**Hand-over after the visit to the sports-ground contractor**

They need a robotic lawn mower for pitches and parkland, because they can't staff daily mowing. We expect to sell 1,200 a year.

- **Work:** one machine keeps 25,000 m² and passes every spot three times a week, day and night. Rotary cut at 2,700 rpm, at least 370 mm wide. Cut height 25 to 65 mm, changed from the office. The ground has humps and hollows, which must not be scalped, and slopes of 25%.
- **Running:** two hours on a charge, at a mean draw of 110 W. They have RTK correction on site.
- **Size:** at most 950 mm long, 800 wide (gates) and 350 high (benches). Two people load it, so 28 kg at most.
- **Docking:** it must use their present stations. Each has two flat pins, 10 mm wide and 4 thick, 164 apart and 149 above the ground, which may be 15 mm off sideways and 10 in height. They supply 29.5 V, 5 A. A buried wire leads in.
- **Safety:** IEC 60335-2-107. Blades stand still within 2 s of the stop button or of lifting. A 200 N push on the nose does no harm.
- **Surroundings:** sun, rain, wet clippings, hosing down. Houses are close: 60 dB(A) at most.
- **Cost:** works cost under 2,000 euros, with tooling spread over three years' sales.

The maker is a medium-sized machine builder. It has machining, sheet-metal, welding and assembly shops, and regional suppliers for castings, forgings, extrusions, plastics, rubber, springs, stampings, coatings, electronics and standard drives.

## Design

**1. What the ground asks of the drive**

Three passes over 25,000 m² are 75,000 m² a week. Charging takes about as long as mowing, so 84 mowing hours remain. A 415 mm cut at 0.89 m/s gives 0.415 × 0.89 × 3,600 × 84 = 112,000 m², which leaves a third for turns, overlap and rain.

At the 28 kg limit on a 25% slope, gravity pulls with 67 N. I allow a tenth of the weight, 27 N, for rolling on soft turf. At a wheel radius of 125 mm that is 94 N × 0.125 / 2 = 5.9 N m each.

**2. Two driven wheels behind, two casters in front**

Driving all four wheels would grip better, but two more gearmotors add 3.2 kg and use up the mass allowance. Two rear wheels at different speeds steer the mower on the spot, and the casters follow with 40 mm of trail.

Each wheel has a 60 W brushless motor with a 50:1 planetary gearbox: 6 N m rated, 12 peak, 68 rpm. The gearbox shaft doesn't carry the wheel. A stainless axle runs in two 6002 bearings, 22 mm between centres, with the wheel's middle 31.5 mm outside the outer one. A 400 N shock with 70 N sideways at the tread loads that bearing with (400 × 53.5 + 70 × 125) / 22 = 1.4 kN, about half its static rating. The keyless bush holds 40 N m.

**3. Two small discs, staggered**

A single 370 mm disc would have a tip speed of 52 m/s at 2,700 rpm and would bridge hollows. Three discs need a third motor, can and linkage. Two discs, whose blades reach 106 mm from the axis, run at 30 m/s.

Side by side, their circles would clash or leave a strip uncut. I set them 204 mm apart across and 106 along: the cuts overlap by at least 7 mm, and the circles stay 15 mm apart even with one head low and the other level. The tips lie over 120 mm inside the side hem.

Each motor drives its disc directly, because belts or gears add noise and wear. The blades swing on pivots and fold back from a stone. A freely turning guard and a skid dome lie below.

**4. Heads that follow the turf**

A disc fixed at 25 mm would dig into a 30 mm ridge between the wheels. So each head hangs on two parallel trailing arms, 115 mm long, and stays level as it rises. Up to a 55 mm cut the arms slope down to the rear, so an obstacle pulls the head back and up; above that only the dome lifts it.

A head weighs about 14.5 N. A diagonal spring of 0.5 N/mm, stretched 60 mm, pulls with 30 N and lifts 30 × 44 / 127 = 10 N of that. The dome therefore rides lightly.

**5. One actuator for both cut heights**

An actuator on each head would double motor, seal and cable. Instead both heads rest on the rubber edge of one tilting plate. The heads press it with at most 11 N at 66 mm, so the rod needs 11 × 66 / 44 = 17 N, plus the plate's own weight; the actuator gives 100 N. Its self-locking screw holds the height without current. Blade height runs from 19.5 to 71.8 mm, and the heads can still float up to 82.

**6. A shell that feels a knock**

At 1,200 a year, cost decides the shell. If an injection tool of this size costs 180,000 euros, it adds 50 euros to each of 3,600 shells; a 10,000 euro forming tool adds under 3. Both figures are my assumptions. So the shell is 5 mm ASA sheet, formed to about 3 mm and trimmed on a router. ASA stands sunlight.

It floats on four rubber mounts, and magnets over Hall sensors report its movement. After about 3.5 mm the nose meets two buffers of 115 N/mm; 200 N presses both in by 200 / 230 = 0.9 mm. Sonars slow the mower before contact.

Each caster stem drops 10 mm when the nose is lifted. A neck in it then opens the sensor's gap from 0.8 to 2.5 mm, beyond its 2 mm range.

**7. A light frame and a dry box**

A moulded chassis would need another large tool. I weld 25 × 25 × 2 aluminium tube with laser-cut plates, which needs only a fixture.

Battery, wheel motors and electronics share one sealed box. A welded sheet box would need many tight seams. A moulded PP-GF30 tub and lid give groove, bosses and battery cradle in one shot each. The antennas stand on the lid, under the plastic deck and within the height limit. A 3 mm cord in a 2.3 mm groove is squeezed by 23%.

**8. Current, signals and docking**

The LiFePO4 pack holds 25.6 V × 9.6 Ah = 246 Wh. The navigation computer with its RTK receiver is bought. A two-pole key switch isolates battery and charge lead; the stop button opens the motor relay.

Bronze leaves 70 mm wide take the station's pins, and two coils find its wire. The cables that enter the box run through clips on the rails to four sealed, coded M12 sockets. Each pin-out on the drive board has its own series or number of ways, so no plug fits a socket that would harm it.

**Making**

- Frame: tube sawn and drilled; 5052 plates and head brackets cut by laser, the brackets bent; all welded.
- Arms and caster forks: 304 sheet, laser-cut and bent.
- Axles, hubs, housings, stems and posts: turned.
- Motor cans: die cast in A380, then bored, so that lugs and seal seat come in one piece.
- Wheels: PA6-GF30, with TPU tyres moulded on.
- Tub, lid, console, sonar holders and contact carriers: injection moulded with draft.
- Blades: 420 stainless, stamped, hardened and ground.
- Bought: motors, actuator, battery, computer, antennas, sensors, switches, bearings, seals, connectors, mounts and fasteners.

**Assembly**

1. Press the clinch nuts into plates and brackets, weld the frame, then set its rivet nuts.
2. Build the heads with their arms; hang the rear one first, and hook on each one's spring as it is hung.
3. Hang the stop plate.
4. Equip the tub, slide it in from behind and pin the rod.
5. Insert the drive units from the sides; screw on casters and nose buffers.
6. Fit discs and guards.
7. Fit contacts, sonars and sensors; lay the cables.
8. Insert battery and tray, plug in, close the lid.
9. Fit the wheels, then the shell.

For service, a key reaches the blade screws through the guard's holes. Six screws free a wheel and four the shell. The drive board and the computer lift out on their tray.

**Check against the brief**

- Area: 112,000 m² gross against 75,000; losses to be tested.
- Cut: met, 415 mm against 370, at 2,700 rpm. Height: met, 19.5 to 71.8 mm against 25 to 65, set by remote command.
- Humps and hollows: the heads float; scalping to be tested.
- Slope: torque met straight uphill, 5.3 N m needed at each wheel at 25 kg against 6 rated. Grip on wet grass to be tested.
- Two hours: 246 / 110 = 2.2 h, met with a new pack if the mean draw holds; that is to be tested. Aged to 80% of its capacity, the usual end of life, the pack gives only 1.8 h; to keep the two hours until then, it must grow to at least 220 / 0.8 = 275 Wh. With all four motors at rated current it lasts under an hour.
- Size: met, 851 × 688 × 304 mm against 950 × 800 × 350. Mass: met, 25 kg against 28.
- Docking: contacts match pin spacing, height and supply; the offsets are to be tested.
- Blade stop: 0.0011 kg m² × 283 rad/s / 0.3 N m = 1.0 s without the motor's rotor; to be tested.
- 200 N on the nose: the buffers take it with 0.9 mm of squeeze, or 1.7 mm if one bears it alone; shell to be tested.
- IEC 60335-2-107, noise, weather and hosing: to be tested.
- Cost: not costed, so the 2,000 euros aren't shown; parts, labour and all tooling over 3,600 machines must be summed before release. The formed shell, welded frame, single height actuator and bought drives serve it.

Trade-offs that stay open:

- At the lowest cut the dome is only 2 mm above level ground; at the 25 mm asked for it has 7.5 mm.
- Climbing 25% at the lowest cut, a head presses its stop with only about 1.8 N. If grass lifts it off in trials, the balance spring must be weaker.
- The box flanges bow between screws up to 90 mm apart. I estimate that the seal keeps 16% squeeze when new and 10% when aged; to be tested, with closer screws if it leaks.
- The sealed box has no fan, so the heat from motors, drivers and battery has to be worked out, and its temperature must be tested too.

design.py (build123d, millimetres) builds the pieces and their assembly, and ends with product, the parts list, where each made piece names the folder of its shop programs. Its other words: bodies: what moves as one, the first standing still; joins: how the copies of a body hold; joints: a tree, each at 0 in the pose drawn; stops: copies that meet at the end of a range; loops: pins that close a linkage; rolls: how it runs on the floor; springs: their two ends; cables: drawn only; order: each copy with the way it comes from, and how far; show: about six seconds of the product at work; along: threaded on before the wire is fixed; yearly: how many are made in a year; spec: the ratings, loads, sizes and flows of such a product; drives: what moves each axis. Part 1 of 4:

FILE: design.py
"""Two-head robotic turf mower. x is the robot's left, y its rear; the origin lies on the floor under the rear axle."""
import functools
import math

from build123d import *


LOW, HIGH = (Align.CENTER, Align.CENTER, Align.MIN), (Align.CENTER, Align.CENTER, Align.MAX)
SIDES = (1, -1)  # left, right
tan = lambda degrees: math.tan(math.radians(degrees))
sin = lambda degrees: math.sin(math.radians(degrees))
cos = lambda degrees: math.cos(math.radians(degrees))
ring = lambda radius, count, start=0: [(radius * cos(start + 360 * k / count), radius * sin(start + 360 * k / count)) for k in range(count)]

# ---------------------------------------------------------------- shell
SHEET, WALL = 5, 3  # before and after forming
HEM_Z, NOSE_HEM_Z, TAIL_HEM_Z, HEM_RISE = 42, 61, 104, (-380, -500)
TOOL_Z = 30  # the foot of the forming tool
SIDE_X, SIDE_Y, SIDE_TAPER = 337, -200, 1.6
NOSE_Y, NOSE_BOW, NOSE_CORNER = -660, 2500, 132
SKIRT = [(0, TOOL_Z), (2.4, 76), (9, 79), (11, 91), (24, 96), (38, 108)]  # inset from the hem, height
FLANK = [(23, TOOL_Z), (39, 176)]
SHOULDER_Z, SHOULDER_X, SHOULDER_NOSE, SHOULDER_CORNER = 270, 243, -533, 70
DECK_R, DECK_APEX = 5200, (0, 45, 262)
TAIL_TOP, TAIL_SLOPE = (165, 259), 7.5
ARCH_R, ARCH_AT, ARCH_INNER_X, ARCH_INNER_LEAN = 182, (0, 110), 238, 22
ARCH_CUT_R, ARCH_CUT_Z = 137, 123
BUMPER_Y, BUMPER_Z, BUMPER_TOP, BUMPER_RAISE, BUMPER_BEVEL = 193, 136, 203, (160, 124), 35
HOOD_R, HOOD_AT, HOOD_FACE_Y, MOUTH_R, MOUTH_Z = 65, (152, -427, 239), -450, 54, 242
MOUTH_H, MOUTH_TILT, MOUTH_DEPTH = 51, 20, (-10, 26)
PLINTH_Z, PLINTH_SIDE = 268, [(-180, 46), (-40, 76), (165, 84)]  # y, half width at the top
PLINTH_RAMPS, PLINTH_FLANK = (-148, 124), 40
WINDOW = [(-68, 55, 8), (104, 72, 20)]  # y, half width, corner
TAB_SCREWS, TAB_HOLE = [(-12, 113), (12, 113)], 3.4
SLOT = [(27, 130, 6), (120, 130, 14), (137, 169, 7), (42, 169, 14)]  # x, z, corner
MOUNTS = [(107, -501, 234.5), (198, -85, 258)]  # x, y, top of the seat
SEAT_R, MOUNT_HOLE = 12, 7
MOUTH_VIEW = Plane((HOOD_AT[0], HOOD_FACE_Y, MOUTH_Z), x_dir=(1, 0, 0), z_dir=(0, -cos(MOUTH_TILT), sin(MOUTH_TILT))).offset(MOUTH_DEPTH[0])

# ---------------------------------------------------------------- frame
TUBE, TUBE_WALL, FRAME_TOP = 25, 2, 190
RAIL_X, RAIL_END = 240, 130
FRONT_Y, REAR_Y = MOUNTS[0][1], MOUNTS[1][1]  # the cross members lie under the shell screws
RAIL_START, FRAME_LOW, CROSS_LENGTH = FRONT_Y - TUBE / 2, FRAME_TOP - TUBE, 2 * RAIL_X - TUBE
PLATE, PLATE_X = 5, RAIL_X + TUBE / 2
RIVET_NUTS = {5: (7, 10, 1, 12), 6: (9, 13, 1.5, 14)}  # hole, head, head height, depth
CLINCH_NUTS = {4: (5.4, 7.9), 5: (6.4, 8.7)}  # hole, body
ON_FRAME = FRAME_TOP + RIVET_NUTS[5][2]
CLIP_Y, CLIP_D, CLIP_T, CLIP_REACH = (-170, -300, -420), 13, 1.4, 14.5
MOUNT_D, MOUNT_H, MOUNT_FLATS = 20, 40, 19
POST_H = MOUNTS[1][2] - MOUNTS[0][2]
POST = [(6, -15, -2), (4.5, -2, 0), (18, 0, POST_H)]  # turned pieces: diameter, from, to

# ---------------------------------------------------------------- drive wheels
AXLE_Z, WHEEL_X, WHEEL_W, RIM_R = 125, 276, 44, 116
WEB_Z, WEB, RIM, WHEEL_BORE, WHEEL_FILLET = 21, 4, 3.5, 52.2, 1.8
SPOKES, SPOKE_ROOT, SPOKE_KNEE, SPOKE_TOP = 6, 53, 90, 43
SPOKE_FOOT, SPOKE_CROWN = (25, 21, 24), (14, 10.5, 13)  # half widths at root, knee and rim
TREADS, TREAD_DEPTH = 48, 1.5
RING_D, RING_BORE, RING_T, RING_SCREWS = 100, 54, 2, ring(39, 6, 10)
MOTOR_X = 208  # the gearbox's face; the drive unit's z runs outward from here
HOUSING = [(57.95, 0, PLATE_X + PLATE - MOTOR_X), (90, PLATE_X + PLATE - MOTOR_X, 57.5), (38, 57.5, 74)]
HOUSING_BORE = [(32.01, 0, 41), (28, 41, 53.8), (32.01, 53.8, 74)]  # seats 32 H7; the shoulder is 0.2 shorter than the spacer between the inner rings
HOUSING_SCREWS, GEARBOX_SCREWS, GEARBOX_SEAT = ring(38, 4, 45), ring(23, 4), 37.5
FACE_RING, FACE_GROOVE = (35, 1.5), (2, 1.15)  # O-ring bore and cord; groove width and depth
AXLE = [(20, 4, 32), (15.01, 32, 63.5), (14.98, 63.5, 95)]  # journal 15 k6; the rings pass freely over the seal's track, 15 h8
AXLE_BEARINGS = (32, 54)
AXLE_BORE, AXLE_GROOVE = (12, 4, 28), (14.3, 63.1, 64.2)
HUB = [(44, 76, 81), (96, 81, WHEEL_X + WEB_Z - MOTOR_X), (52, WHEEL_X + WEB_Z - MOTOR_X, 93)]
HUB_BORE = [(28, 76, 93)]

# ---------------------------------------------------------------- casters
CASTER_AT, CASTER_R, CASTER_W, TRAIL = (173, -538), 40, 30, 40
CASTER_RIM_R, CASTER_HUB_W, CASTER_FILLET = 33, 28, 1.6
BORED_SEAT, MOULDED_SEAT, SEAT_MOUTH = 21.92, 21.4, 22.8  # a 608 bearing is pressed into the nylon
FORK_T, FORK_INSIDE, FORK_TOP = 3, 42, 88  # fork, stem and housing
CASTER_DROP = 10  # the stem slides down through its bearings when the nose is lifted
STEM = [(11.9, FORK_TOP - FORK_T, FORK_TOP), (16, FORK_TOP, 97), (11.98, 97, 163 + CASTER_DROP)]  # journal 12 g6
STEM_GROOVE = (11.5, 160 + CASTER_DROP, 161.1 + CASTER_DROP)
STEM_NECK = (8.6, 141, 151)  # as the stem drops, this comes before the lift sensor and opens its gap from 0.8 to 2.5
LIFT_SENSOR_Z, LIFT_SENSOR_L, LIFT_GAP, LIFT_SEAT = 136, 30, 0.8, (16, 16)  # the spot face: diameter, from the axis
SOCKET = [(36, 96, 152), (60, 152, FRAME_LOW - PLATE), (35.9, FRAME_LOW - PLATE, 164)]
SOCKET_BORE = [(27.98, 96, 105), (24, 105, 152), (27.98, 152, 164)]  # seats 28 N7
SOCKET_SCREWS, COIL_AT, CASTER_PLATE_NOSE = ring(24, 4, 45), (50, 10), 30
NOSE_BUFFER, BUFFER_Z, BUFFER_BRACKET_W = (30, 30, 8, 20), 142, 52  # diameter, height, thread, stud; the shell meets it after 3.5 mm
BUFFER_BEND = 1.5 * PLATE
BUFFER_FACE = CASTER_PLATE_NOSE + BUFFER_BEND + PLATE

# ---------------------------------------------------------------- cutting heads, z from the blades' underside
CUT_Z, HEADS = 45, [(102, -350), (-102, -244)]
ARM, ARM_DROP, ARM_T, ARM_H, ARM_WEB = 115, 5, 3, 16, (16, 64)
HEAD_PIVOTS, CHEEK_X, CHEEK_T, BRACKET_T = (45, 89), 45, 3, 4
PIVOT_WASHER, BUSH_PLAY = 1.2, 0.5  # each pivot's shoulder seats on a steel washer; the play beside the bush's flange takes up two bent widths
BUSH_GAP = PIVOT_WASHER + BUSH_PLAY + 1
FRAME_PIVOTS = [CUT_Z + z + ARM * sin(ARM_DROP) for z in HEAD_PIVOTS]
BRACKET_REACH = [y - ARM * cos(ARM_DROP) - FRONT_Y - TUBE / 2 for _, y in HEADS]
BUMP_STOP, BUMP_STOP_Y, FLOAT_UP = (15, 15, 4, 10), 45, 18.5  # diameter, height, thread, stud
CAN_R, CAN_WALL, CAN_FLOOR, CAN_TOP, CAN_SCREWS = 35, 2.5, (27, 31), 103, ring(40, 4, 45)
SEAL_BORE, CUTTER_SCREWS = (22, 22.5, 31), ring(21, 4)
CAN_LUG, GASKET, GASKET_SEAT = 10, 1, (36, 0.8)  # the recess: radius, depth
LID_Z, TAB_W, TAB_Y = CAN_TOP, 24, -173
DISC_R, DISC_Z, DISC_T, DISC_SCREWS, BLADE_PIVOTS = 92, 2, 3, ring(16, 3, 90), ring(80, 3, 30)
DISC_HUB = [(12, -6.5, DISC_Z), (15.95, DISC_Z, DISC_Z + DISC_T), (42, DISC_Z + DISC_T, 11), (22, 11, 21)]
DISC_HUB_BORE, SET_SCREW_Z = [(8, -6.5, 21)], 16
BLADE_ENDS, BLADE_W, BLADE_T, BLADE_HOLE, BLADE_BEVEL = (-9.5, 25.5), 18, 0.8, 7.3, 25
GUARD_R, GUARD_Z, GUARD_T, DOME_SCREWS, DOME_Z, DOME_BORE, DOME_FILLET = 93, -6.5, 1.5, ring(22, 3, 30), -17.5, 17, 1.25
BUSH, SHOULDER, STOP_SHOULDER = (8, 10, 4, 15), 5, 8  # bore, outside, length, flange; the pivots' lengths
SPRING_POST = [(5, -8, -1.2), (3.8, -1.2, 0), (7.96, 0, SHOULDER), (12, SHOULDER, 19)]
SPRING_NECK, SPRING_D, SPRING_WIRE = (5, 10.5, 14.5), 12, 1.3
SPRING_COILS, SPRING_FREE = 41, 55  # the coil without its hooks, wound just open, so that it has no initial tension
SPRING_SPAN = math.hypot(ARM * cos(ARM_DROP), ARM * sin(ARM_DROP) + HEAD_PIVOTS[1] - HEAD_PIVOTS[0])

# ---------------------------------------------------------------- height setting
STOP_PIVOT, STOP_T, STOP_REACH, STOP_TAIL, BEAD_R, EDGE_LENGTH = (-128, 152), 2.5, 66, 24, 6, 250
STOP_BREAK, STOP_EAR_TOP, STOP_FLANGE_H = 0.3, 9, 16
STOP_MID = CUT_Z + LID_Z - BEAD_R - STOP_PIVOT[1]  # the plate's middle, under its pivot
STOP_HALF, STOP_FLANGE, LEVER, LEVER_T, HEIGHT_STROKE = PLATE_X - BUSH_GAP - BUSH_PLAY, 150, 44, 3, 19

# ---------------------------------------------------------------- sealed box
TUB_X, TUB_Y, TUB_R, TUB_FLOOR, TUB_WALL, TUB_DRAFT = 222, (-56, 136), 18, 76, 3.5, 1
FLANGE_X, FLANGE_Y, RIM_Z = 252, (-71, 151), ON_FRAME + 4
CORD, CORD_GROOVE, CORD_INSET = 3, (3.8, 2.3, 0.5), -1  # the groove: width, depth, corner
BOX_FILLET, BOX_ROOT = 2, 0.9  # inside corners: between walls, and at the roots of ribs and bosses
BOX_SCREW_Y = (-15, 40, 95)  # these hold the box on the rails, and the lid's short sides down on the seal
BOX_SCREWS = [(s * RAIL_X, y) for s in SIDES for y in BOX_SCREW_Y]
LID_SCREWS = [(x, y) for y in (FLANGE_Y[0] + 6, FLANGE_Y[1] - 6) for x in (-180, -90, 0, 90, 180)]
GROMMET_HOLE, GLAND_HOLE, INSERT_HOLE = 68, 12.2, 5
INLET_Z, INLET_HOLE, VENT_X = 154, 16.2, 138
INLETS = {"sensors": ("Trunk", 192), "left cutter": ("Cutter", 166), "right cutter": ("Cutter", -166), "charge": ("Charge", -192)}  # sealed M12 sockets, each kind with its own coding: kind, x
MAIN_SWITCH_AT, MAIN_SWITCH_L = (-146, 100), 42  # x, z in the rear wall; a hand reaches the key under the tail
LID_T, LID_TOP, LID_DRAFT = 3, 222, 3
ANTENNAS, GROUND_PLANE_D, GROUND_PLANE_T = [(140, 60), (-140, 60)], 110, 1.5
BATTERY, BATTERY_Y = (220, 80, 75), 82
PILLARS, PILLAR_Z, PILLAR_H = [(s * 181, y) for s in SIDES for y in (42, 108)], 92, 70  # beside the boards, so that the tray lifts out with them
TRAY_X, TRAY_Y, TRAY_T, TRAY_LIP, TRAY_Z, STANDOFF = 188, (-16, 126), 2.5, 16, PILLAR_Z + PILLAR_H, 8
BOARD, BOARD_AT, PCB = (250, 128), (-50, 54), 1.6
BOARD_SCREWS = [(x, y) for x in (-120, 0, 120) for y in (-59, 59)]
COMPUTER, COMPUTER_AT, COMPUTER_SCREWS = (80, 96, 22), (132, 54), [(x, y) for x in (-32, 32) for y in (-53, 53)]
# Headers on the drive board (kind, x, y): Molex Micro-Fit 3.0, Mini-Fit Jr for the battery, JST VH for the charge lead. Each pin-out has its own series or number of ways, so no lead fits a socket that would harm it
MICRO_FIT_WAYS = {"Link": 6, "Motor": 8, "Height": 10, "Signal": 12, "Input": 14}
SOCKET_SIZES = {**{kind: (3.7 + 1.5 * ways, 7.4, 9.9) for kind, ways in MICRO_FIT_WAYS.items()}, "Power": (9.6, 9.6, 12.8), "Dock": (7.9, 8.5, 9.4)}
DOCK_PITCH, DOCK_HOLE = 3.96, 1.7  # the posts of a JST VH header
HEADERS = {"right wheel": ("Motor", -98, -52), "right cutter": ("Motor", -58, -52), "left cutter": ("Motor", -18, -52), "left wheel": ("Motor", 22, -52),
           "height": ("Height", 63.5, -52), "sensors": ("Input", 99.5, -52), "console": ("Signal", 46, 52), "computer": ("Link", 94, 52),
           "battery": ("Power", -112, 36), "charge": ("Dock", -112, 14)}

# ---------------------------------------------------------------- console
CONSOLE = [(-52, 48), (92, 58)]  # y, half width
PORCH = (41, 118, 253)  # half width, rear, top: it holds the lift sensors under the shell's magnet
CONSOLE_GASKET, STOP_RIBS, STOP_RIB_H = 2, 20, 14
CONSOLE_FILLET, CONSOLE_ROOT = 1.25, 0.6  # inside corners: between walls, and at the roots of ribs and bosses
CONSOLE_Z, CONSOLE_TOP, CONSOLE_WALL, CONSOLE_FOOT = LID_TOP + 0.7 * CONSOLE_GASKET, 260, 2.5, 3
CONSOLE_SCREWS = [(s * x, y) for s in SIDES for x, y in ((60, -35), (65, 45), (54, 112))]
KEYPAD_W, KEYPAD_Y, KEYPAD_R, KEYPAD_T, KEYPAD_SUNK = 88, (-38, 76), 12, 1.5, 1
KEYS, KEY_D = [(x, y) for y in (40, 61) for x in (-23, 0, 23)], 16
STOP_AT, STOP_D, STOP_HOLE, STOP_TRAVEL = (0, -2), 47, 22.3, 3  # the hole to IEC 60947-5-1
KEY_PLUG_Y = -18.5
KEY_BOARD, KEY_BOARD_AT, KEY_BOARD_Z, KEY_BOARD_SCREWS = (72, 90), (0, 69), 246, [(x, y) for x in (-31, 31) for y in (-40, 12)]
SWITCH_H, KEY_PLAY = 5.1, 0.5
LAMPS, LAMP_D, LAMP_H = [(s * 23, 27.5) for s in SIDES], 3, 1.5

# ---------------------------------------------------------------- sonars and charging contacts
SONAR_FACE, SONAR_TILT, SONAR_R, SONAR_DEPTH, SONAR_NECK = (HOOD_AT[0], -432, 266), 10, 25, 26, (30, 50)
SONAR_SCREWS, SONAR_T, SONAR_FEET = [(-5.5, -40), (5.5, -40)], 3, (-12, 12)
SONAR_BACK = (SONAR_FACE[1] + SONAR_DEPTH * cos(SONAR_TILT), SONAR_FACE[2] - SONAR_DEPTH * sin(SONAR_TILT))
CONTACT_X, CONTACT_Z = (SLOT[0][0] + SLOT[2][0]) / 2, 149
CONTACT_W, CONTACT_T, CONTACT_SCREWS = 70, 0.5, (-20, 20)
CONTACT_LEAF = [(0.25, 11), (22, 11), (55, 0.18), (78, 14)]  # forward, up; the leaves close on each other and grip a 4 mm station pin
CARRIER, CARRIER_ROOF = (114, 58, 82, 4.2), 42  # width, height, depth, wall; the roof is short, so that a high pin can lift the upper leaf
CONTACT_BAR, CONTACT_SLEEVE = (60, 17, 5), 7
CARRIER_T, CARRIER_FILLET, CARRIER_SCREWS, DISTRIBUTOR_SCREWS = 3, 2, (-12, 12), (-61, 61)
PORTS = [-49, -37, -25, -13, 13, 25, 37, 49]


# ---------------------------------------------------------------- sketches that several pieces share
def rounded(corners):
    """A polygon of (u, v, corner radius)."""
    points = [c[:2] for c in corners]
    area = sum(a[0] * b[1] - a[1] * b[0] for a, b in zip(points, points[1:] + points[:1]))
    with BuildSketch(mode=Mode.PRIVATE) as s:
        Polygon(*(points if area > 0 else points[::-1]), align=None)
        for u, v, *r in corners:
            if r and r[0]:
                fillet(s.vertices().sort_by_distance((u, v, 0))[0], r[0])
    return s.sketch


def mirrored(half):
    """The corners of an outline that is symmetric about u = 0."""
    return half + [(-u, *rest) for u, *rest in half[::-1]]


def strip(line, t, r):
    """The section of a sheet of thickness t along a middle line, bent at the inner radius r."""
    ways = [math.atan2(b[1] - a[1], b[0] - a[0]) for a, b in zip(line, line[1:])]
    sides = {1: [], -1: []}
    for (u, v), a, b in zip(line, ways[:1] + ways, ways + ways[-1:]):
        turn = (b - a + math.pi) % (2 * math.pi) - math.pi
        for s, side in sides.items():
            out = s * t / 2 / math.cos(turn / 2)
            side.append((u - out * math.sin(a + turn / 2), v + out * math.cos(a + turn / 2), 0 if not turn else r if s * turn > 0 else r + t))
    return rounded(sides[1] + sides[-1][::-1])


def stepped(rows, c=0.5, inside=False):
    """The (radius, z) outline of turned steps, with a chamfer c on each corner that stands out."""
    s, points = -1 if inside else 1, []
    for k, (d, z0, z1) in enumerate(rows):
        proud = lambda j: not 0 <= j < len(rows) or s * (d - rows[j][0]) > 2.2 * c
        points += [(d / 2 - s * c, z0), (d / 2, z0 + c)] if proud(k - 1) else [(d / 2, z0)]
        points += [(d / 2, z1 - c), (d / 2 - s * c, z1)] if proud(k + 1) else [(d / 2, z1)]
    return points


def section(points):
    """A half section of (radius, z), to be revolved about z."""
    return Plane.XZ * rounded(points)


def turned(rows, bore=None, c=0.5):
    return section(stepped(rows, c) + (stepped(bore, c, True)[::-1] if bore else [(0, rows[-1][2]), (0, rows[0][1])]))


def tube(bore, outside, z0, z1):
    return section([(bore / 2, z0), (outside / 2, z0), (outside / 2, z1), (bore / 2, z1)])


def drilled(d, z0, z1):
    """A blind hole from z0 to z1, with the drill's point."""
    return section([(0, z0), (d / 2, z0), (d / 2, z1), (0, z1 + math.copysign(d / 2 / tan(59), z1 - z0))])


def holes(points, d, plane=Plane.XY):
    """Circles to be extruded as holes."""
    return [plane * Pos(*p) * Face(Wire.make_circle(d / 2)) for p in points]


def pierce(sketch, reach=300):
    """Cuts a sketch right through the piece that is being built."""
    extrude(sketch, reach, both=True, mode=Mode.SUBTRACT)


def boss(x, y, z0, z1, d, draft=0.5):
    """A drafted boss or pin that grows from z0 and is d across at z1."""
    return Pos(x, y) * Solid.revolve(section([(0, z0), (d / 2 + abs(z1 - z0) * tan(draft), z0), (d / 2, z1), (0, z1)]).face(), 360, Axis.Z)


def cored(points, d, z0, z1):
    """Moulded holes that open at z0, d across at mid depth."""
    add([boss(x, y, z0, z1, d - abs(z1 - z0) * tan(0.55), 0.55) for x, y in points], mode=Mode.SUBTRACT)


def at_height(edges, z):
    """Those of the edges that lie flat at z."""
    return [e for e in edges if all(abs((e @ u).Z - z) < 0.01 for u in (0, 0.4, 1))]


# ---------------------------------------------------------------- shell
def plan(z, half, nose, bow, corner, tail):
    """The shell's outline at height z: tapering sides, round corners and a bowed nose."""
    side_x = lambda y: half + (y - SIDE_Y) * tan(SIDE_TAPER)
    turn = math.degrees(math.asin((side_x(nose + bow) * cos(SIDE_TAPER) - corner) / (bow - corner))) - SIDE_TAPER
    cx, cy = (bow - corner) * sin(turn), nose + bow - (bow - corner) * cos(turn)
    on = lambda s, a: (s * (cx + corner * sin(a)), cy - corner * cos(a), z)
    end = lambda s: (s * side_x(tail), tail, z)
    last = 90 - SIDE_TAPER
    return Wire([Edge.make_line(end(-1), on(-1, last)), Edge.make_three_point_arc(on(-1, last), on(-1, 45), on(-1, turn)),
                 Edge.make_three_point_arc(on(-1, turn), (0, nose, z), on(1, turn)), Edge.make_three_point_arc(on(1, turn), on(1, 45), on(1, last)),
                 Edge.make_line(on(1, last), end(1)), Edge.make_line(end(1), end(-1))])


def inset_plan(inset, z, tail, skin):
    """The outline at that inset from the hem, where the skin itself is inset by skin."""
    return plan(z, SIDE_X - inset / cos(SIDE_TAPER), NOSE_Y + inset, NOSE_BOW - inset, NOSE_CORNER - inset + 0.6 * skin, tail)


def moved_in(line, w):
    """A wall line (inset, z) moved inward by w; its ends keep their heights."""
    leans = [math.atan2(b[0] - a[0], b[1] - a[1]) for a, b in zip(line, line[1:])]
    knees = [(d + w * math.cos((a + b) / 2) / math.cos((a - b) / 2), z - w * math.sin((a + b) / 2) / math.cos((a - b) / 2)) for (d, z), a, b in zip(line[1:], leans, leans[1:])]
    return [(line[0][0] + w / math.cos(leans[0]), line[0][1]), *knees, (line[-1][0] + w / math.cos(leans[-1]), line[-1][1])]


def level(part, z, tail):
    """The edges round the sides and the nose at height z."""
    return [e for e in part.edges() if abs(e.bounding_box().min.Z - z) < 0.01 and abs(e.bounding_box().max.Z - z) < 0.01 and e.center().Y < tail - 1]


def side_plane(w):
    normal = Vector(cos(SIDE_TAPER), -sin(SIDE_TAPER), SKIRT[1][0] / (SKIRT[1][1] - TOOL_Z)).normalized()
    return Plane(Vector(SIDE_X, SIDE_Y, TOOL_Z) - normal * w, z_dir=normal)


def deck_z(x, y, w=0):
    return DECK_APEX[2] - DECK_R + math.sqrt((DECK_R - w) ** 2 - x ** 2 - (y - DECK_APEX[1]) ** 2)


def deck(w):
    """The crowned body with its bevelled shoulder."""
    tail, (foot, crease) = 290, FLANK
    side_lean = math.atan((SIDE_X - crease[0] - SHOULDER_X) / (SHOULDER_Z - crease[1]))
    nose_lean = math.atan((SHOULDER_NOSE - NOSE_Y - crease[0]) / (SHOULDER_Z - crease[1]))
    low, knee, _ = moved_in([foot, crease, (crease[0] + 50 * math.tan((side_lean + nose_lean) / 2), crease[1] + 50)], w)
    top = plan(SHOULDER_Z, SHOULDER_X - w / math.cos(side_lean), SHOULDER_NOSE + w / math.cos(nose_lean), NOSE_BOW, SHOULDER_CORNER - 1.25 * w, tail)
    with BuildPart() as p:
        add(Solid.make_loft([inset_plan(*low, tail, foot[0] - 2.4), inset_plan(*knee, tail, crease[0] - 2.4), top], ruled=True))
        with Locations((0, DECK_APEX[1], DECK_APEX[2] - DECK_R)):
            Sphere(DECK_R - w, rotation=(90, 0, 0), mode=Mode.INTERSECT)
        fillet([e for e in p.faces().filter_by(GeomType.SPHERE)[0].edges() if e.center().Y < tail - 1], 14 - w)
        fillet(level(p.part, knee[1], tail), 14 - w)
    return p.part


def arch(w):
    """The left wheel arch."""
    (y, z), r = ARCH_AT, ARCH_R - w
    lean = {-1: 3, 1: 28}
    knee = lambda s: (y + s * r * cos(lean[s]), z + r * sin(lean[s]))
    heel = lambda s: (knee(s)[0] + s * (knee(s)[1] - TOOL_Z) * tan(lean[s]), TOOL_Z)
    with BuildPart() as p:
        with BuildSketch(Plane.YZ.offset(120)):
            with BuildLine():
                ThreePointArc(knee(-1), (y, z + r), knee(1))
                Polyline(knee(1), heel(1), heel(-1), knee(-1))
            make_face()
        extrude(amount=260)
        split(bisect_by=side_plane(w), keep=Keep.BOTTOM)
        inner = Vector(-cos(ARCH_INNER_LEAN), 0, sin(ARCH_INNER_LEAN))
        split(bisect_by=Plane(Vector(ARCH_INNER_X, 0, 257) - inner * w, z_dir=inner), keep=Keep.BOTTOM)
        ends = p.faces().sort_by(Axis.X)
        rims = [[e for e in f.edges() if e.center().Z > TOOL_Z + 1] for f in (ends[0], ends[-1])]
        fillet(rims[0], 16 - w)
        fillet([e for e in p.faces().sort_by(Axis.X)[-1].edges() if e.center().Z > TOOL_Z + 1], 10 - w)
    return p.part


def skirt(w):
    """The stepped skirt round the nose, back to the arches."""
    tail, steps = -160, moved_in(SKIRT, w)
    with BuildPart() as p:
        add(Solid.make_loft([inset_plan(d, z, tail, max(skin[0] - 2.4, 0)) for (d, z), skin in zip(steps, SKIRT)], ruled=True))
        for k, radius in ((1, 8 - w), (2, 3 + w), (3, 9 - w), (4, 8 + w)):
            fillet(level(p.part, steps[k][1], tail), radius)
    return p.part


def bumper(w):
    """The band across the tail, raised in the middle."""
    (foot, crest), lean = BUMPER_RAISE, math.degrees(math.atan2(BUMPER_TOP - BUMPER_Z, BUMPER_RAISE[0] - BUMPER_RAISE[1]))
    def outline(y):
        d = w / cos(BUMPER_BEVEL) + (y - BUMPER_Y + 12) * tan(BUMPER_BEVEL)
        half = [(crest - d * tan(lean / 2), BUMPER_TOP - d), (foot - d * tan(lean / 2), BUMPER_Z - d), (360, BUMPER_Z - d), (360, TOOL_Z)]
        return Wire.make_polygon([(x, y, z) for x, z in mirrored(half)])
    with BuildPart() as p:
        add(Solid.make_loft([outline(158), outline(210)], ruled=True))
        slanted = [e for e in p.edges() if abs(e.center().Y - 184) < 1 and abs(e.center().X) < 300]
        fillet([e for e in slanted if abs(e.center().X) < (foot + crest) / 2], 16 - w)
        fillet([e for e in p.edges() if abs(e.center().Y - 184) < 1 and abs(abs(e.center().X) - foot) < 6], 12 + w)
        face = Vector(0, cos(3), sin(3))
        split(bisect_by=Plane(Vector(0, BUMPER_Y, TAIL_HEM_Z) - face * w, z_dir=face), keep=Keep.BOTTOM)
        fillet([e for e in p.faces().filter_by(Plane((0, 0, 0), z_dir=face))[0].edges() if e.center().Z > TAIL_HEM_Z], 12 - w)
        side = side_plane(w)
        split(bisect_by=side, keep=Keep.BOTTOM)
        split(bisect_by=Plane((-side.origin.X, side.origin.Y, side.origin.Z), z_dir=(-side.z_dir.X, side.z_dir.Y, side.z_dir.Z)), keep=Keep.BOTTOM)
        fillet([e for e in p.edges() if e.center().Y > 159 and e.center().Z > TOOL_Z + 1 and abs(e.center().X) > 330], 8 - w)
    return p.part


def hood(w):
    """The left sonar hood."""
    face = Vector(0, -cos(3), sin(3))
    with BuildPart() as p:
        with Locations(HOOD_AT):
            Sphere(HOOD_R - w, rotation=(0, 90, 0))
        split(bisect_by=Plane(Vector(0, HOOD_FACE_Y, HOOD_AT[2]) - face * w, z_dir=face), keep=Keep.BOTTOM)
        fillet(p.faces().filter_by(GeomType.PLANE)[0].edges(), 6 - w)
    return p.part


def plinth(w):
    """The raised panel round the console."""
    def outline(z):
        grow = ((PLINTH_Z - z) * cos(PLINTH_FLANK) - w) / sin(PLINTH_FLANK)
        ramp = lambda y, way, slope: y + way * ((PLINTH_Z - z) * cos(slope) - w) / sin(slope)
        return grow, ramp(PLINTH_RAMPS[0], -1, 24), ramp(PLINTH_RAMPS[1], 1, 16)
    side = Edge.make_three_point_arc(*[(x, y, 0) for y, x in PLINTH_SIDE])
    centre, radius, wires = side.arc_center, side.radius, []
    for z in (245, PLINTH_Z - w):
        grow, front, rear = outline(z)
        at = lambda s, y: (s * (centre.X + math.sqrt((radius + grow) ** 2 - (y - centre.Y) ** 2)), y, z)
        wires.append(Wire([Edge.make_three_point_arc(at(1, front), at(1, 0), at(1, rear)), Edge.make_line(at(1, rear), at(-1, rear)),
                           Edge.make_three_point_arc(at(-1, rear), at(-1, 0), at(-1, front)), Edge.make_line(at(-1, front), at(1, front))]))
    with BuildPart() as p:
        add(Solid.make_loft(wires, ruled=True))
        fillet([e for e in p.edges() if e.center().Z > 246], 10 - w)
    return p.part


@functools.cache
def shell_body(w):
    """The shell as one solid, w under its skin; with w = WALL it is the forming tool."""
    both = lambda part: [part, mirror(part, Plane.YZ)]
    body, arches, hoods, panel = deck(w), both(arch(w)), both(hood(w)), plinth(w)
    tail_face = Vector(0, cos(TAIL_SLOPE), sin(TAIL_SLOPE))
    tail = Plane(Vector(0, *TAIL_TOP) - tail_face * w, z_dir=tail_face)
    steps, band = skirt(w), bumper(w)
    with BuildPart() as p:
        add(body)
        for bodies, blend in ((arches, 9), (hoods, 8), ([panel], 6)):
            for part in bodies:
                add(part)
                fillet([e for e in p.edges(Select.NEW) if e.center().Z > TOOL_Z + 1], blend + w)
        split(bisect_by=tail, keep=Keep.BOTTOM)
        fillet([e for e in p.faces().filter_by(tail)[0].edges() if e.center().Z > TOOL_Z + 1], 8 - w)
        add(band)
        add(steps)
        for x, y, z in MOUNTS:
            with Locations((x, y, z - w), (-x, y, z - w)):
                Cone(SEAT_R - w * tan(10) + 6 / tan(20), SEAT_R - w * tan(10), 6, align=(Align.CENTER, Align.CENTER, Align.MAX))
    return p.part


def hem_cut():
    """What is trimmed off below the hem, seen from the side (y, z)."""
    with BuildSketch() as s:
        Polygon((-700, 0), (260, 0), (260, TAIL_HEM_Z), (0, TAIL_HEM_Z), (0, HEM_Z), (HEM_RISE[0], HEM_Z), (HEM_RISE[1], NOSE_HEM_Z), (-700, NOSE_HEM_Z), align=None)
    return s.sketch


def arch_cut():
    """The wheel opening, seen from the side (y, z)."""
    r, z = ARCH_CUT_R, ARCH_CUT_Z
    with BuildSketch() as s:
        with BuildLine():
            ThreePointArc((-r, z), (0, z + r), (r, z))
            Line((r, z), (r, TAIL_HEM_Z + 12))
            RadiusArc((r, TAIL_HEM_Z + 12), (r + 12, TAIL_HEM_Z), -12)
            Polyline((r + 12, TAIL_HEM_Z), (r + 12, 10), (-r, 10), (-r, z))
        make_face()
    return s.sketch


def window_cut():
    (front, narrow, small), (rear, wide, large) = WINDOW
    half = [(narrow, front, small), (wide, rear, large), (36, rear, 10), (26, rear - 7, 10)]
    return rounded(mirrored(half))


def front_cuts():
    """The left charging slot (x, z), and a hood's mouth as the trimming cutter sees it."""
    with BuildSketch() as mouth:
        with Locations((0, MOUTH_H - MOUTH_R)):
            Circle(MOUTH_R)
        Rectangle(3 * MOUTH_R, 2 * MOUTH_R, align=(Align.CENTER, Align.MIN), mode=Mode.INTERSECT)
        fillet([v for v in mouth.vertices() if abs(v.Y) < 0.1], 9)
    return rounded(SLOT), mouth.sketch


@functools.cache
def make_shell():
    hem, wheel, window, (slot, mouth) = hem_cut(), arch_cut(), window_cut(), front_cuts()
    left = [extrude(Plane.YZ.offset(312) * wheel, 60, dir=(1, 0, 0)), extrude(Plane.XZ.offset(600) * slot, 50, dir=(0, -1, 0)),
            extrude(MOUTH_VIEW * mouth, MOUTH_DEPTH[1] - MOUTH_DEPTH[0], dir=MOUTH_VIEW.z_dir)]
    screws = [(s * x, y, MOUNT_HOLE) for x, y, _ in MOUNTS for s in (1, -1)] + [(x, y, TAB_HOLE) for x, y in TAB_SCREWS]
    cuts = [*left, *[mirror(c, Plane.YZ) for c in left], extrude(Plane.YZ * hem, 380, both=True), extrude(Plane.XY.offset(250) * window, 30, dir=(0, 0, 1)),
            *[Pos(x, y, 250) * Cylinder(d / 2, 60) for x, y, d in screws]]
    skin, room = shell_body(0), shell_body(WALL)
    with BuildPart() as p:
        add(skin.cut(room).cut(*cuts))
    return p.part


def make_magnet_holder():
    """Hangs under the tab of the console window; z = 0 against the shell."""
    with BuildPart() as p:
        with BuildSketch():
            SlotOverall(33, 12)
        extrude(amount=-3, taper=1)
        for x, _ in TAB_SCREWS:
            add(boss(x, 0, -3, -8, 6.5))
        add(boss(0, 0, -3, -6, 10.5))
        cored([(x, 0) for x, _ in TAB_SCREWS], 2.3, 0, -8)
        revolve(tube(0, 8.2, -6, -3), Axis.Z, mode=Mode.SUBTRACT)
    return p.part


# ---------------------------------------------------------------- frame
def frame_tube(length, top, front=()):
    """A square tube along x about its middle, with holes (x, d) in its top and front walls."""
    with BuildPart() as p:
        with BuildSketch(Plane.YZ):
            Rectangle(TUBE, TUBE)
            Rectangle(TUBE - 2 * TUBE_WALL, TUBE - 2 * TUBE_WALL, mode=Mode.SUBTRACT)
        extrude(amount=length / 2, both=True)
        for plane, row in ((Plane.XY, top), (Plane.XZ, front)):
            for x, d in row:
                extrude(holes([(x, 0)], d, plane), TUBE, mode=Mode.SUBTRACT)
    return p.part


RAIL_MID = (RAIL_START + RAIL_END) / 2
RAIL_HOLES = [(y - RAIL_MID, RIVET_NUTS[5][0]) for y in (*CLIP_Y, *BOX_SCREW_Y)]
FRONT_TOP_NUTS = [*DISTRIBUTOR_SCREWS, *[s * SONAR_FACE[0] + x for s in SIDES for x in SONAR_FEET]]
FRONT_FACE_NUTS = [s * CONTACT_X + x for s in SIDES for x in CARRIER_SCREWS]
FRONT_HOLES = [(s * MOUNTS[0][0], RIVET_NUTS[6][0]) for s in SIDES] + [(x, RIVET_NUTS[5][0]) for x in FRONT_TOP_NUTS]
FACE_HOLES = [(x, RIVET_NUTS[5][0]) for x in FRONT_FACE_NUTS]
REAR_HOLES = [(s * MOUNTS[1][0], RIVET_NUTS[6][0]) for s in SIDES]


def make_side_rail():
    return frame_tube(RAIL_END - RAIL_START, RAIL_HOLES)


def make_front_cross_member():
    return frame_tube(CROSS_LENGTH, FRONT_HOLES, FACE_HOLES)


def make_rear_cross_member():
    return frame_tube(CROSS_LENGTH, REAR_HOLES)


MOTOR_PLATE_BUSH = (STOP_PIVOT[0], STOP_PIVOT[1] - AXLE_Z)


def make_motor_plate():
    """Carries a drive unit and the stop plate's pivot; its origin lies on the axle."""
    top, (py, pz) = FRAME_TOP - 4 - AXLE_Z, MOTOR_PLATE_BUSH
    with BuildPart() as p:
        extrude(rounded([(py - 16, top, 5), (py - 16, pz - 14, 12), (-62, pz - 14, 15), (-44, -44, 22), (44, -44, 22), (62, top, 5)]), PLATE)
        pierce(holes([(0, 0)], 58.3) + holes(HOUSING_SCREWS, CLINCH_NUTS[5][0]) + holes([MOTOR_PLATE_BUSH], BUSH[1]))
    return p.part


def make_caster_plate():
    """Welded under a corner of the frame; its origin lies on the caster's stem."""
    out, back = RAIL_X + TUBE / 2 - CASTER_AT[0] - 4, FRONT_Y + TUBE / 2 - CASTER_AT[1] - 4
    n = CASTER_PLATE_NOSE
    with BuildPart() as p:
        extrude(rounded([(-n, -n, 20), (n, -n, 20), (out, 10, 12), (out, back + 40, 4), (out - 20, back + 40, 4), (20, back, 20), (-n, back, 4)]), PLATE / 2, both=True)
        pierce(holes([(0, 0)], 36.2) + holes(SOCKET_SCREWS, 5.5) + holes([COIL_AT], 5.5))
    return p.part


BUFFER_SCREWS = [(x, y) for x, y in SOCKET_SCREWS if y < 0]


def make_buffer_bracket():
    """Screwed on a caster plate, about the stem: it passes a hard knock on the nose into the frame."""
    y, z = PLATE / 2 - BUFFER_FACE, FRAME_LOW + PLATE / 2
    with BuildPart() as p:
        extrude(Plane.YZ * strip([(-7, z), (y, z), (y, BUFFER_Z - 16)], PLATE, BUFFER_BEND), BUFFER_BRACKET_W / 2, both=True)
        fillet(p.edges().filter_by(Axis.Y).group_by(Axis.Z)[0], 15)
        pierce(holes([(0, 0)], 24) + holes(BUFFER_SCREWS, 5.5) + holes([(0, BUFFER_Z)], 8.4, Plane.XZ))
    return p.part


def channel(top, depth, y0, y1, t=CHEEK_T):
    """A sheet bent to a U that opens downward, its cheeks CHEEK_X to each side."""
    x, z = CHEEK_X - t / 2, top - t / 2
    return extrude(Plane.XZ.offset(-y0) * strip([(-x, top - depth), (-x, z), (x, z), (x, top - depth)], t, t), y1 - y0, dir=(0, 1, 0), mode=Mode.PRIVATE)


def head_bracket(reach):
    """Welded behind the front cross member; its origin lies under the arms' pivots, on the floor."""
    low, t, neck = FRAME_PIVOTS[0] - 10, BRACKET_T, FRAME_LOW - 4
    front = [(-reach, neck), (-60, neck, 10)] if reach > 70 else [(-reach, neck)]  # a driver passes under the long one to the other head's pivots
    with BuildPart() as p:
        add(channel(FRAME_TOP, FRAME_TOP - low, -reach, 10, t))
        extrude(Plane.YZ * rounded([(-reach, FRAME_TOP), *front, (-14, low, 10), (10, low, 8), (10, FRAME_TOP)]), 60, both=True, mode=Mode.INTERSECT)
        extrude(Plane.XY.offset(FRAME_TOP - t) * rounded(mirrored([(CHEEK_X - 2 * t, 10), (16, BUMP_STOP_Y + 10, 8)])), t)  # the tongue that ends the float
        pierce(holes([(0, z) for z in FRAME_PIVOTS], CLINCH_NUTS[5][0], Plane.YZ) + holes([(0, BUMP_STOP_Y)], CLINCH_NUTS[4][0]))
    return p.part


def make_short_head_bracket():
    return head_bracket(BRACKET_REACH[0])


def make_long_head_bracket():
    return head_bracket(BRACKET_REACH[1])


POST_FLATS, POST_DEPTH = (16, POST_H - 10), 19


def make_mount_post():
    with BuildPart() as p:
        revolve(turned(POST), Axis.Z)
        revolve(drilled(6, POST_H, POST_H - POST_DEPTH), Axis.Z, mode=Mode.SUBTRACT)  # M6
        with Locations(*[(0, s * (POST_FLATS[0] / 2 + 2), POST_FLATS[1]) for s in SIDES]):
            Box(20, 4, POST_H, align=LOW, mode=Mode.SUBTRACT)
    return p.part


# ---------------------------------------------------------------- drive wheels
def make_bearing_housing():
    r, (w, depth) = (FACE_RING[0] + FACE_RING[1]) / 2, FACE_GROOVE
    with BuildPart() as p:
        revolve(turned(HOUSING, HOUSING_BORE), Axis.Z)
        revolve(tube(2 * r - w, 2 * r + w, 0, depth), Axis.Z, mode=Mode.SUBTRACT)
        pierce(holes(HOUSING_SCREWS, 5.5) + holes(GEARBOX_SCREWS, 4.5))
        extrude(holes(GEARBOX_SCREWS, 7.5, Plane.XY.offset(GEARBOX_SEAT)), 50, mode=Mode.SUBTRACT)
    return p.part


KEYWAY = (4, 7.8, 25)  # DIN 6885 for a 12 mm shaft: width, from the axis, end


def make_axle():
    with BuildPart() as p:
        revolve(turned(AXLE), Axis.Z)
        revolve(drilled(*AXLE_BORE), Axis.Z, mode=Mode.SUBTRACT)
        revolve(section([(0, AXLE_BORE[1]), (6.5, AXLE_BORE[1]), (6, AXLE_BORE[1] + 0.5), (0, AXLE_BORE[1] + 0.5)]), Axis.Z, mode=Mode.SUBTRACT)
        revolve(tube(AXLE_GROOVE[0], 20, *AXLE_GROOVE[1:]), Axis.Z, mode=Mode.SUBTRACT)
        Box(KEYWAY[1], KEYWAY[0], KEYWAY[2], align=(Align.MIN, Align.CENTER, Align.MIN), mode=Mode.SUBTRACT)
    return p.part


def make_wheel_hub():
    with BuildPart() as p:
        revolve(turned(HUB, HUB_BORE), Axis.Z)
        pierce(holes(RING_SCREWS, 5))  # M5
    return p.part


def spoke(w):
    """A spoke of the dished face along +x, w under its skin: it climbs from the hub and ends in a flat pad."""
    face, stations = WEB_Z + WEB, (SPOKE_ROOT - 8, SPOKE_KNEE, RIM_R + 4)
    def outline(z):
        f = (z - face) / (SPOKE_TOP - face)
        half = [(x, a + f * (b - a) - 1.15 * w) for x, a, b in zip(stations, SPOKE_FOOT, SPOKE_CROWN)]
        return Wire.make_polygon([(x, y, z) for x, y in half + [(x, -y) for x, y in half[::-1]]])
    ramp = Vector(face - SPOKE_TOP, 0, SPOKE_KNEE - SPOKE_ROOT).normalized()
    body = Solid.make_loft([outline(WEB_Z - WHEEL_FILLET - 0.5 if w else WEB_Z + 1), outline(SPOKE_TOP - w)], ruled=True)
    return body.split(Plane(Vector(SPOKE_ROOT, 0, face) - ramp * w, z_dir=ramp), Keep.BOTTOM)


RIM_DRAFT, RIM_BORE_DRAFT = 0.5, 1
rim_r = lambda z: RIM_R - z * tan(RIM_DRAFT)


@functools.cache
def make_wheel():
    """z = 0 at the rim's inner edge."""
    face, inner = WEB_Z + WEB, rim_r(WEB_Z) - RIM
    bore = lambda z: inner + abs(z - WEB_Z) * tan(RIM_BORE_DRAFT)
    turns = [Rot(0, 0, 10 + 360 * k / SPOKES) for k in range(SPOKES)]
    raised = spoke(0) & Solid.make_cylinder(inner + 1.5, 60)
    with BuildPart(mode=Mode.PRIVATE) as hollow:
        add(spoke(3.2) & Solid.make_cone(inner - 0.3, inner - 1.8, 60))
        fillet([e for e in hollow.edges() if e.center().Z > WEB_Z], WHEEL_FILLET)
    with BuildPart() as p:
        revolve(section([(WHEEL_BORE / 2, WEB_Z), (inner, WEB_Z, WHEEL_FILLET), (bore(0), 0), (rim_r(0), 0), (rim_r(WHEEL_W), WHEEL_W), (bore(WHEEL_W), WHEEL_W), (bore(face), face),
                         (WHEEL_BORE / 2, face)]), Axis.Z)
        add([t * raised for t in turns])
        corners = {*p.edges(Select.NEW), *at_height(p.edges(), face)}  # where web, rim and spokes meet
        fillet([e for e in p.edges() if e in corners and e.center().Z < SPOKE_TOP - 0.1 and math.hypot(e.center().X, e.center().Y) > SPOKE_ROOT - 1], WHEEL_FILLET)
        add([t * hollow.part for t in turns], mode=Mode.SUBTRACT)
        pierce(holes(RING_SCREWS, 5.6))
    return p.part


@functools.cache
def make_tyre():
    shoulder, mid = 3, WHEEL_W / 2
    with BuildPart() as p:
        revolve(section([(rim_r(0), 0), (AXLE_Z - 0.3, 0, shoulder), (AXLE_Z, mid), (AXLE_Z - 0.3, WHEEL_W, shoulder), (rim_r(WHEEL_W), WHEEL_W)]), Axis.Z)
        for z, way, start in ((mid - 2, -1, 0), (mid + 2, 1, 180 / TREADS)):  # tread grooves
            with BuildSketch(Plane.XY.offset(z)):
                with PolarLocations(AXLE_Z - TREAD_DEPTH, TREADS, start):
                    Polygon((0, -2), (3, -3.5), (3, 3.5), (0, 2), align=None)
            extrude(amount=way * mid, taper=-0.6, mode=Mode.SUBTRACT)
    return p.part


def make_clamp_ring():
    with BuildPart() as p:
        revolve(tube(RING_BORE, RING_D, 0, RING_T), Axis.Z)
        pierce(holes(RING_SCREWS, 5.5))
    return p.part


# ---------------------------------------------------------------- casters
def make_caster_housing():
    with BuildPart() as p:
        revolve(turned(SOCKET, SOCKET_BORE), Axis.Z)
        pierce(holes(SOCKET_SCREWS, 5))  # M5
        extrude(holes([(0, LIFT_SENSOR_Z)], 8, Plane.XZ), -20, mode=Mode.SUBTRACT)  # M8 x 1
        extrude(holes([(0, LIFT_SENSOR_Z)], LIFT_SEAT[0], Plane.XZ.offset(-LIFT_SEAT[1])), -5, mode=Mode.SUBTRACT)
    return p.part


def make_caster_stem():
    with BuildPart() as p:
        revolve(turned(STEM), Axis.Z)
        for d, z0, z1 in (STEM_GROOVE, STEM_NECK):
            revolve(tube(d, 20, z0, z1), Axis.Z, mode=Mode.SUBTRACT)
    return p.part


def make_caster_fork():
    x, z, low, knee = (FORK_INSIDE + FORK_T) / 2, FORK_TOP - FORK_T / 2, CASTER_R - 11, FORK_TOP - 2 * FORK_T - 2
    with BuildPart() as p:
        extrude(Plane.XZ * strip([(-x, low), (-x, z), (x, z), (x, low)], FORK_T, FORK_T), 60, both=True)
        extrude(Plane.YZ * rounded([(-16, FORK_TOP), (-16, knee), (TRAIL - 7, low, 11), (TRAIL + 18, low, 11), (26, knee), (26, FORK_TOP)]), 30, both=True, mode=Mode.INTERSECT)
        pierce(holes([(0, 0)], 12.2) + holes([(TRAIL, CASTER_R)], 8.3, Plane.YZ))
    return p.part


def make_caster_wheel(seat=BORED_SEAT):
    half, rim, r = CASTER_HUB_W / 2, CASTER_W / 2 - 1, CASTER_RIM_R
    side = [(9.8, 0), (9.9, half - 7), (seat / 2, half - 7), (seat / 2, half - (SEAT_MOUTH - seat) / 2), (SEAT_MOUTH / 2, half), (13.7, half), (13.9, 1.6, CASTER_FILLET), (r - 3.2, 1.6, CASTER_FILLET), (r - 3, rim), (r - 0.2, rim), (r, 0)]
    with BuildPart() as p:
        revolve(section(side + [(u, -z, *corner) for u, z, *corner in side[-2:0:-1]]), Axis.Z)
    return p.part


def make_caster_tyre():
    rim, r = CASTER_W / 2 - 1, CASTER_RIM_R
    with BuildPart() as p:
        with BuildSketch(Plane.XZ) as s:
            with BuildLine():
                Polyline((CASTER_R - 2, rim + 1), (r + 1, rim + 1), (r - 0.2, rim), (r, 0), (r - 0.2, -rim), (r + 1, -rim - 1), (CASTER_R - 2, -rim - 1))
                ThreePointArc((CASTER_R - 2, -rim - 1), (CASTER_R, 0), (CASTER_R - 2, rim + 1))
            make_face()
            fillet(s.vertices().group_by(Axis.X)[-1], 3)
        revolve(axis=Axis.Z)
    return p.part


# ---------------------------------------------------------------- cutting heads
def make_arm():
    """From its pivot on the frame at the origin along +y."""
    x, top = CHEEK_X + BUSH_GAP + ARM_T / 2, ARM_H / 2 + ARM_T * 1.5
    with BuildPart() as p:
        extrude(Plane.XZ.offset(-ARM_WEB[0]) * strip([(-x, 0), (-x, top), (x, top), (x, 0)], ARM_T, ARM_T), ARM_WEB[1] - ARM_WEB[0], dir=(0, 1, 0))
        with BuildSketch(*[Plane.YZ.offset(s * x) for s in SIDES]):
            with Locations((ARM / 2, 0)):
                SlotCenterToCenter(ARM, ARM_H)
        extrude(amount=ARM_T / 2, both=True)
        pierce(holes([(0, 0), (ARM, 0)], BUSH[1], Plane.YZ))
    return p.part

def motor_can(bore):
    """bore: the seal's seat, smaller as cast."""
    (bottom, floor), nose, r = CAN_FLOOR, SEAL_BORE[1], lambda z: CAN_R - (CAN_TOP - z) * tan(1)
    seat, ledge = GASKET_SEAT[0], CAN_TOP - GASKET_SEAT[1]
    with BuildPart() as p:
        revolve(section([(0, nose), (14.5, nose), (14.7, bottom), (r(bottom), bottom, 2.5), (CAN_R, CAN_TOP), (0, CAN_TOP)]), Axis.Z)
        revolve(section([(0, CAN_TOP - 4), (CAN_R + 3, CAN_TOP - 4), (CAN_R + 3.1, CAN_TOP), (0, CAN_TOP)]), Axis.Z)
        for x, y in CAN_SCREWS:
            add(boss(x, y, CAN_TOP, CAN_TOP - CAN_LUG, 9, 1))
            add(boss(0.92 * x, 0.92 * y, CAN_TOP, CAN_TOP - CAN_LUG, 8, 1))
        extrude(Plane.XY.offset(CAN_TOP) * rounded([(CAN_R, -8), (CAN_R + 3.5, -8, 0.5), (CAN_R + 3.5, 8, 0.5), (CAN_R, 8)]), 4, dir=(0, 0, -1), taper=1)  # the gate's pad
        revolve(section([(0, floor), (r(floor) - CAN_WALL, floor, 1.2), (CAN_R - CAN_WALL, ledge), (seat, ledge), (seat + 0.1, CAN_TOP), (0, CAN_TOP)]), Axis.Z, mode=Mode.SUBTRACT)
        revolve(section([(0, nose), *bore, (0, floor)]), Axis.Z, mode=Mode.SUBTRACT)
    return p.part


def make_motor_can():
    with BuildPart() as p:
        add(motor_can([*stepped([SEAL_BORE], 0.4, True)[:2], (SEAL_BORE[0] / 2, SEAL_BORE[2])]))
        pierce(holes(CUTTER_SCREWS, 4.5) + holes(CAN_SCREWS, 4))  # M4 in the lugs
    return p.part


def make_can_gasket():
    with BuildPart() as p:
        with BuildSketch():
            Circle(GASKET_SEAT[0] - 0.3)
            Circle(CAN_R - CAN_WALL, mode=Mode.SUBTRACT)
        extrude(amount=GASKET)
    return p.part


def head_lid(tab):
    """Closes the can, carries the head's pivots and rests on the stop plate by its tab."""
    top, low = LID_Z + CHEEK_T, HEAD_PIVOTS[0] - 10
    with BuildPart() as p:
        add(channel(top, top - low, -16, 16))
        extrude(Plane.YZ * rounded(mirrored([(16, top), (16, top - 12), (10, low, 9)])), 60, both=True, mode=Mode.INTERSECT)
        edge = CHEEK_X - 2 * CHEEK_T
        extrude(Plane.XY.offset(LID_Z) * rounded(mirrored([(edge, -39, 14), (edge, 39, 7), (TAB_W / 2 + 12, 39, 6), (TAB_W / 2, tab, 3)])), CHEEK_T)
        pierce(holes(CAN_SCREWS, 4.5) + holes([(0, 0)], GLAND_HOLE) + holes([(0, z) for z in HEAD_PIVOTS], CLINCH_NUTS[5][0], Plane.YZ))
    return p.part


def make_long_head_lid():
    return head_lid(TAB_Y - HEADS[0][1])


def make_short_head_lid():
    return head_lid(TAB_Y - HEADS[1][1])


def make_disc_hub():
    with BuildPart() as p:
        revolve(turned(DISC_HUB, DISC_HUB_BORE, 0.4), Axis.Z)
        pierce(holes(DISC_SCREWS, 4))  # M4
        extrude(holes([(0, SET_SCREW_Z)], 4, Plane.YZ), 12, mode=Mode.SUBTRACT)  # M4
    return p.part


def make_cutting_disc():
    with BuildPart() as p:
        revolve(tube(16.2, 2 * DISC_R, 0, DISC_T), Axis.Z)
        pierce(holes(DISC_SCREWS, 4.5) + holes(BLADE_PIVOTS, CLINCH_NUTS[4][0]))
    return p.part


def make_blade():
    """Along +x from its pivot, ground on both edges."""
    with BuildPart() as p:
        extrude(Plane.YZ.offset(BLADE_ENDS[0]) * rounded(mirrored([(BLADE_W / 2, 0), (BLADE_W / 2 - BLADE_T / tan(BLADE_BEVEL), BLADE_T)])), BLADE_ENDS[1] - BLADE_ENDS[0], dir=(1, 0, 0))
        pierce(holes([(0, 0)], BLADE_HOLE))
    return p.part


def make_guard_plate():
    with BuildPart() as p:
        revolve(tube(19, 2 * GUARD_R, 0, GUARD_T), Axis.Z)
        pierce(holes(DOME_SCREWS, 3.3) + holes(BLADE_PIVOTS, 14))  # a key reaches the blade screws through the large holes
    return p.part


def make_skid_dome(seat=BORED_SEAT):
    top, low, shoulder = GUARD_Z, DOME_Z, GUARD_Z - 7
    with BuildPart() as p:
        revolve(section([(DOME_BORE / 2, low), (27, low, 14), (45, top - 1.5), (45.05, top), (41.5, top), (26.3, low + 2.5, 11.5), (13.6, low + 2.5, DOME_FILLET), (13.4, top),
                         (SEAT_MOUTH / 2, top), (seat / 2, top - (SEAT_MOUTH - seat) / 2), (seat / 2, shoulder), (DOME_BORE / 2, shoulder)]), Axis.Z)
        add([boss(x, y, low + 1.5, top, 6.2) for x, y in DOME_SCREWS])
        fillet(p.edges(Select.NEW), DOME_FILLET)
        cored(DOME_SCREWS, 2.3, top, top - 9)
    return p.part


SPRING_POST_HEXAGON = (10, SPRING_NECK[2])  # across flats, from


def make_spring_post():
    """A pivot screw with a neck for the spring's hook, and a hexagon for a socket."""
    flats, z = SPRING_POST_HEXAGON
    with BuildPart() as p:
        revolve(turned(SPRING_POST, c=0.2), Axis.Z)
        revolve(tube(SPRING_NECK[0], 20, *SPRING_NECK[1:]), Axis.Z, mode=Mode.SUBTRACT)
        with Locations((0, 0, z)), PolarLocations(flats / 2 + 2, 6, 30):
            Box(4, 12, 10, align=LOW, mode=Mode.SUBTRACT)
    return p.part


SPRING_HOOK = SPRING_POST[-1][0] / 2  # from a post's axis to the coil's end; the hook goes on round the neck, 8.5 in all
SPRING_LENGTH = SPRING_SPAN - 2 * SPRING_HOOK


def make_balance_spring():
    """0.5 N/mm: of a head's 14.5 N it lifts 11 N at the lowest cut and 9 N at the top of the float."""
    with BuildPart() as p:
        revolve(tube(SPRING_D - 2 * SPRING_WIRE, SPRING_D, 0, SPRING_LENGTH), Axis.Z)
    return p.part


# ---------------------------------------------------------------- height setting
def make_stop_plate():
    """Its origin lies on its pivot."""
    t, x, mid = STOP_T, STOP_HALF - STOP_T / 2, STOP_MID
    flat, back = STOP_HALF - 2 * t, STOP_TAIL - 1.5 * t
    with BuildPart() as p:
        extrude(Plane.XZ * strip([(-x, STOP_EAR_TOP), (-x, mid), (x, mid), (x, STOP_EAR_TOP)], t, t), 11, both=True)  # the ears
        fillet(p.edges().filter_by(Axis.X).group_by(Axis.Z)[-1], 7)
        extrude(Plane.XY.offset(mid - t / 2) * rounded(mirrored([(EDGE_LENGTH / 2 + 5, -STOP_REACH, 3), (flat - 4, -11), (flat - 4, 11), (STOP_FLANGE + 8, 11), (STOP_FLANGE, back)])), t)
        extrude(Plane.YZ * strip([(back - 2, mid), (STOP_TAIL, mid), (STOP_TAIL, mid - STOP_FLANGE_H)], t, t), STOP_FLANGE, both=True)  # the stiffening flange ends short of the box's plugs
        pierce(holes([(0, 0)], CLINCH_NUTS[5][0], Plane.YZ), STOP_HALF + 1)
    return p.part
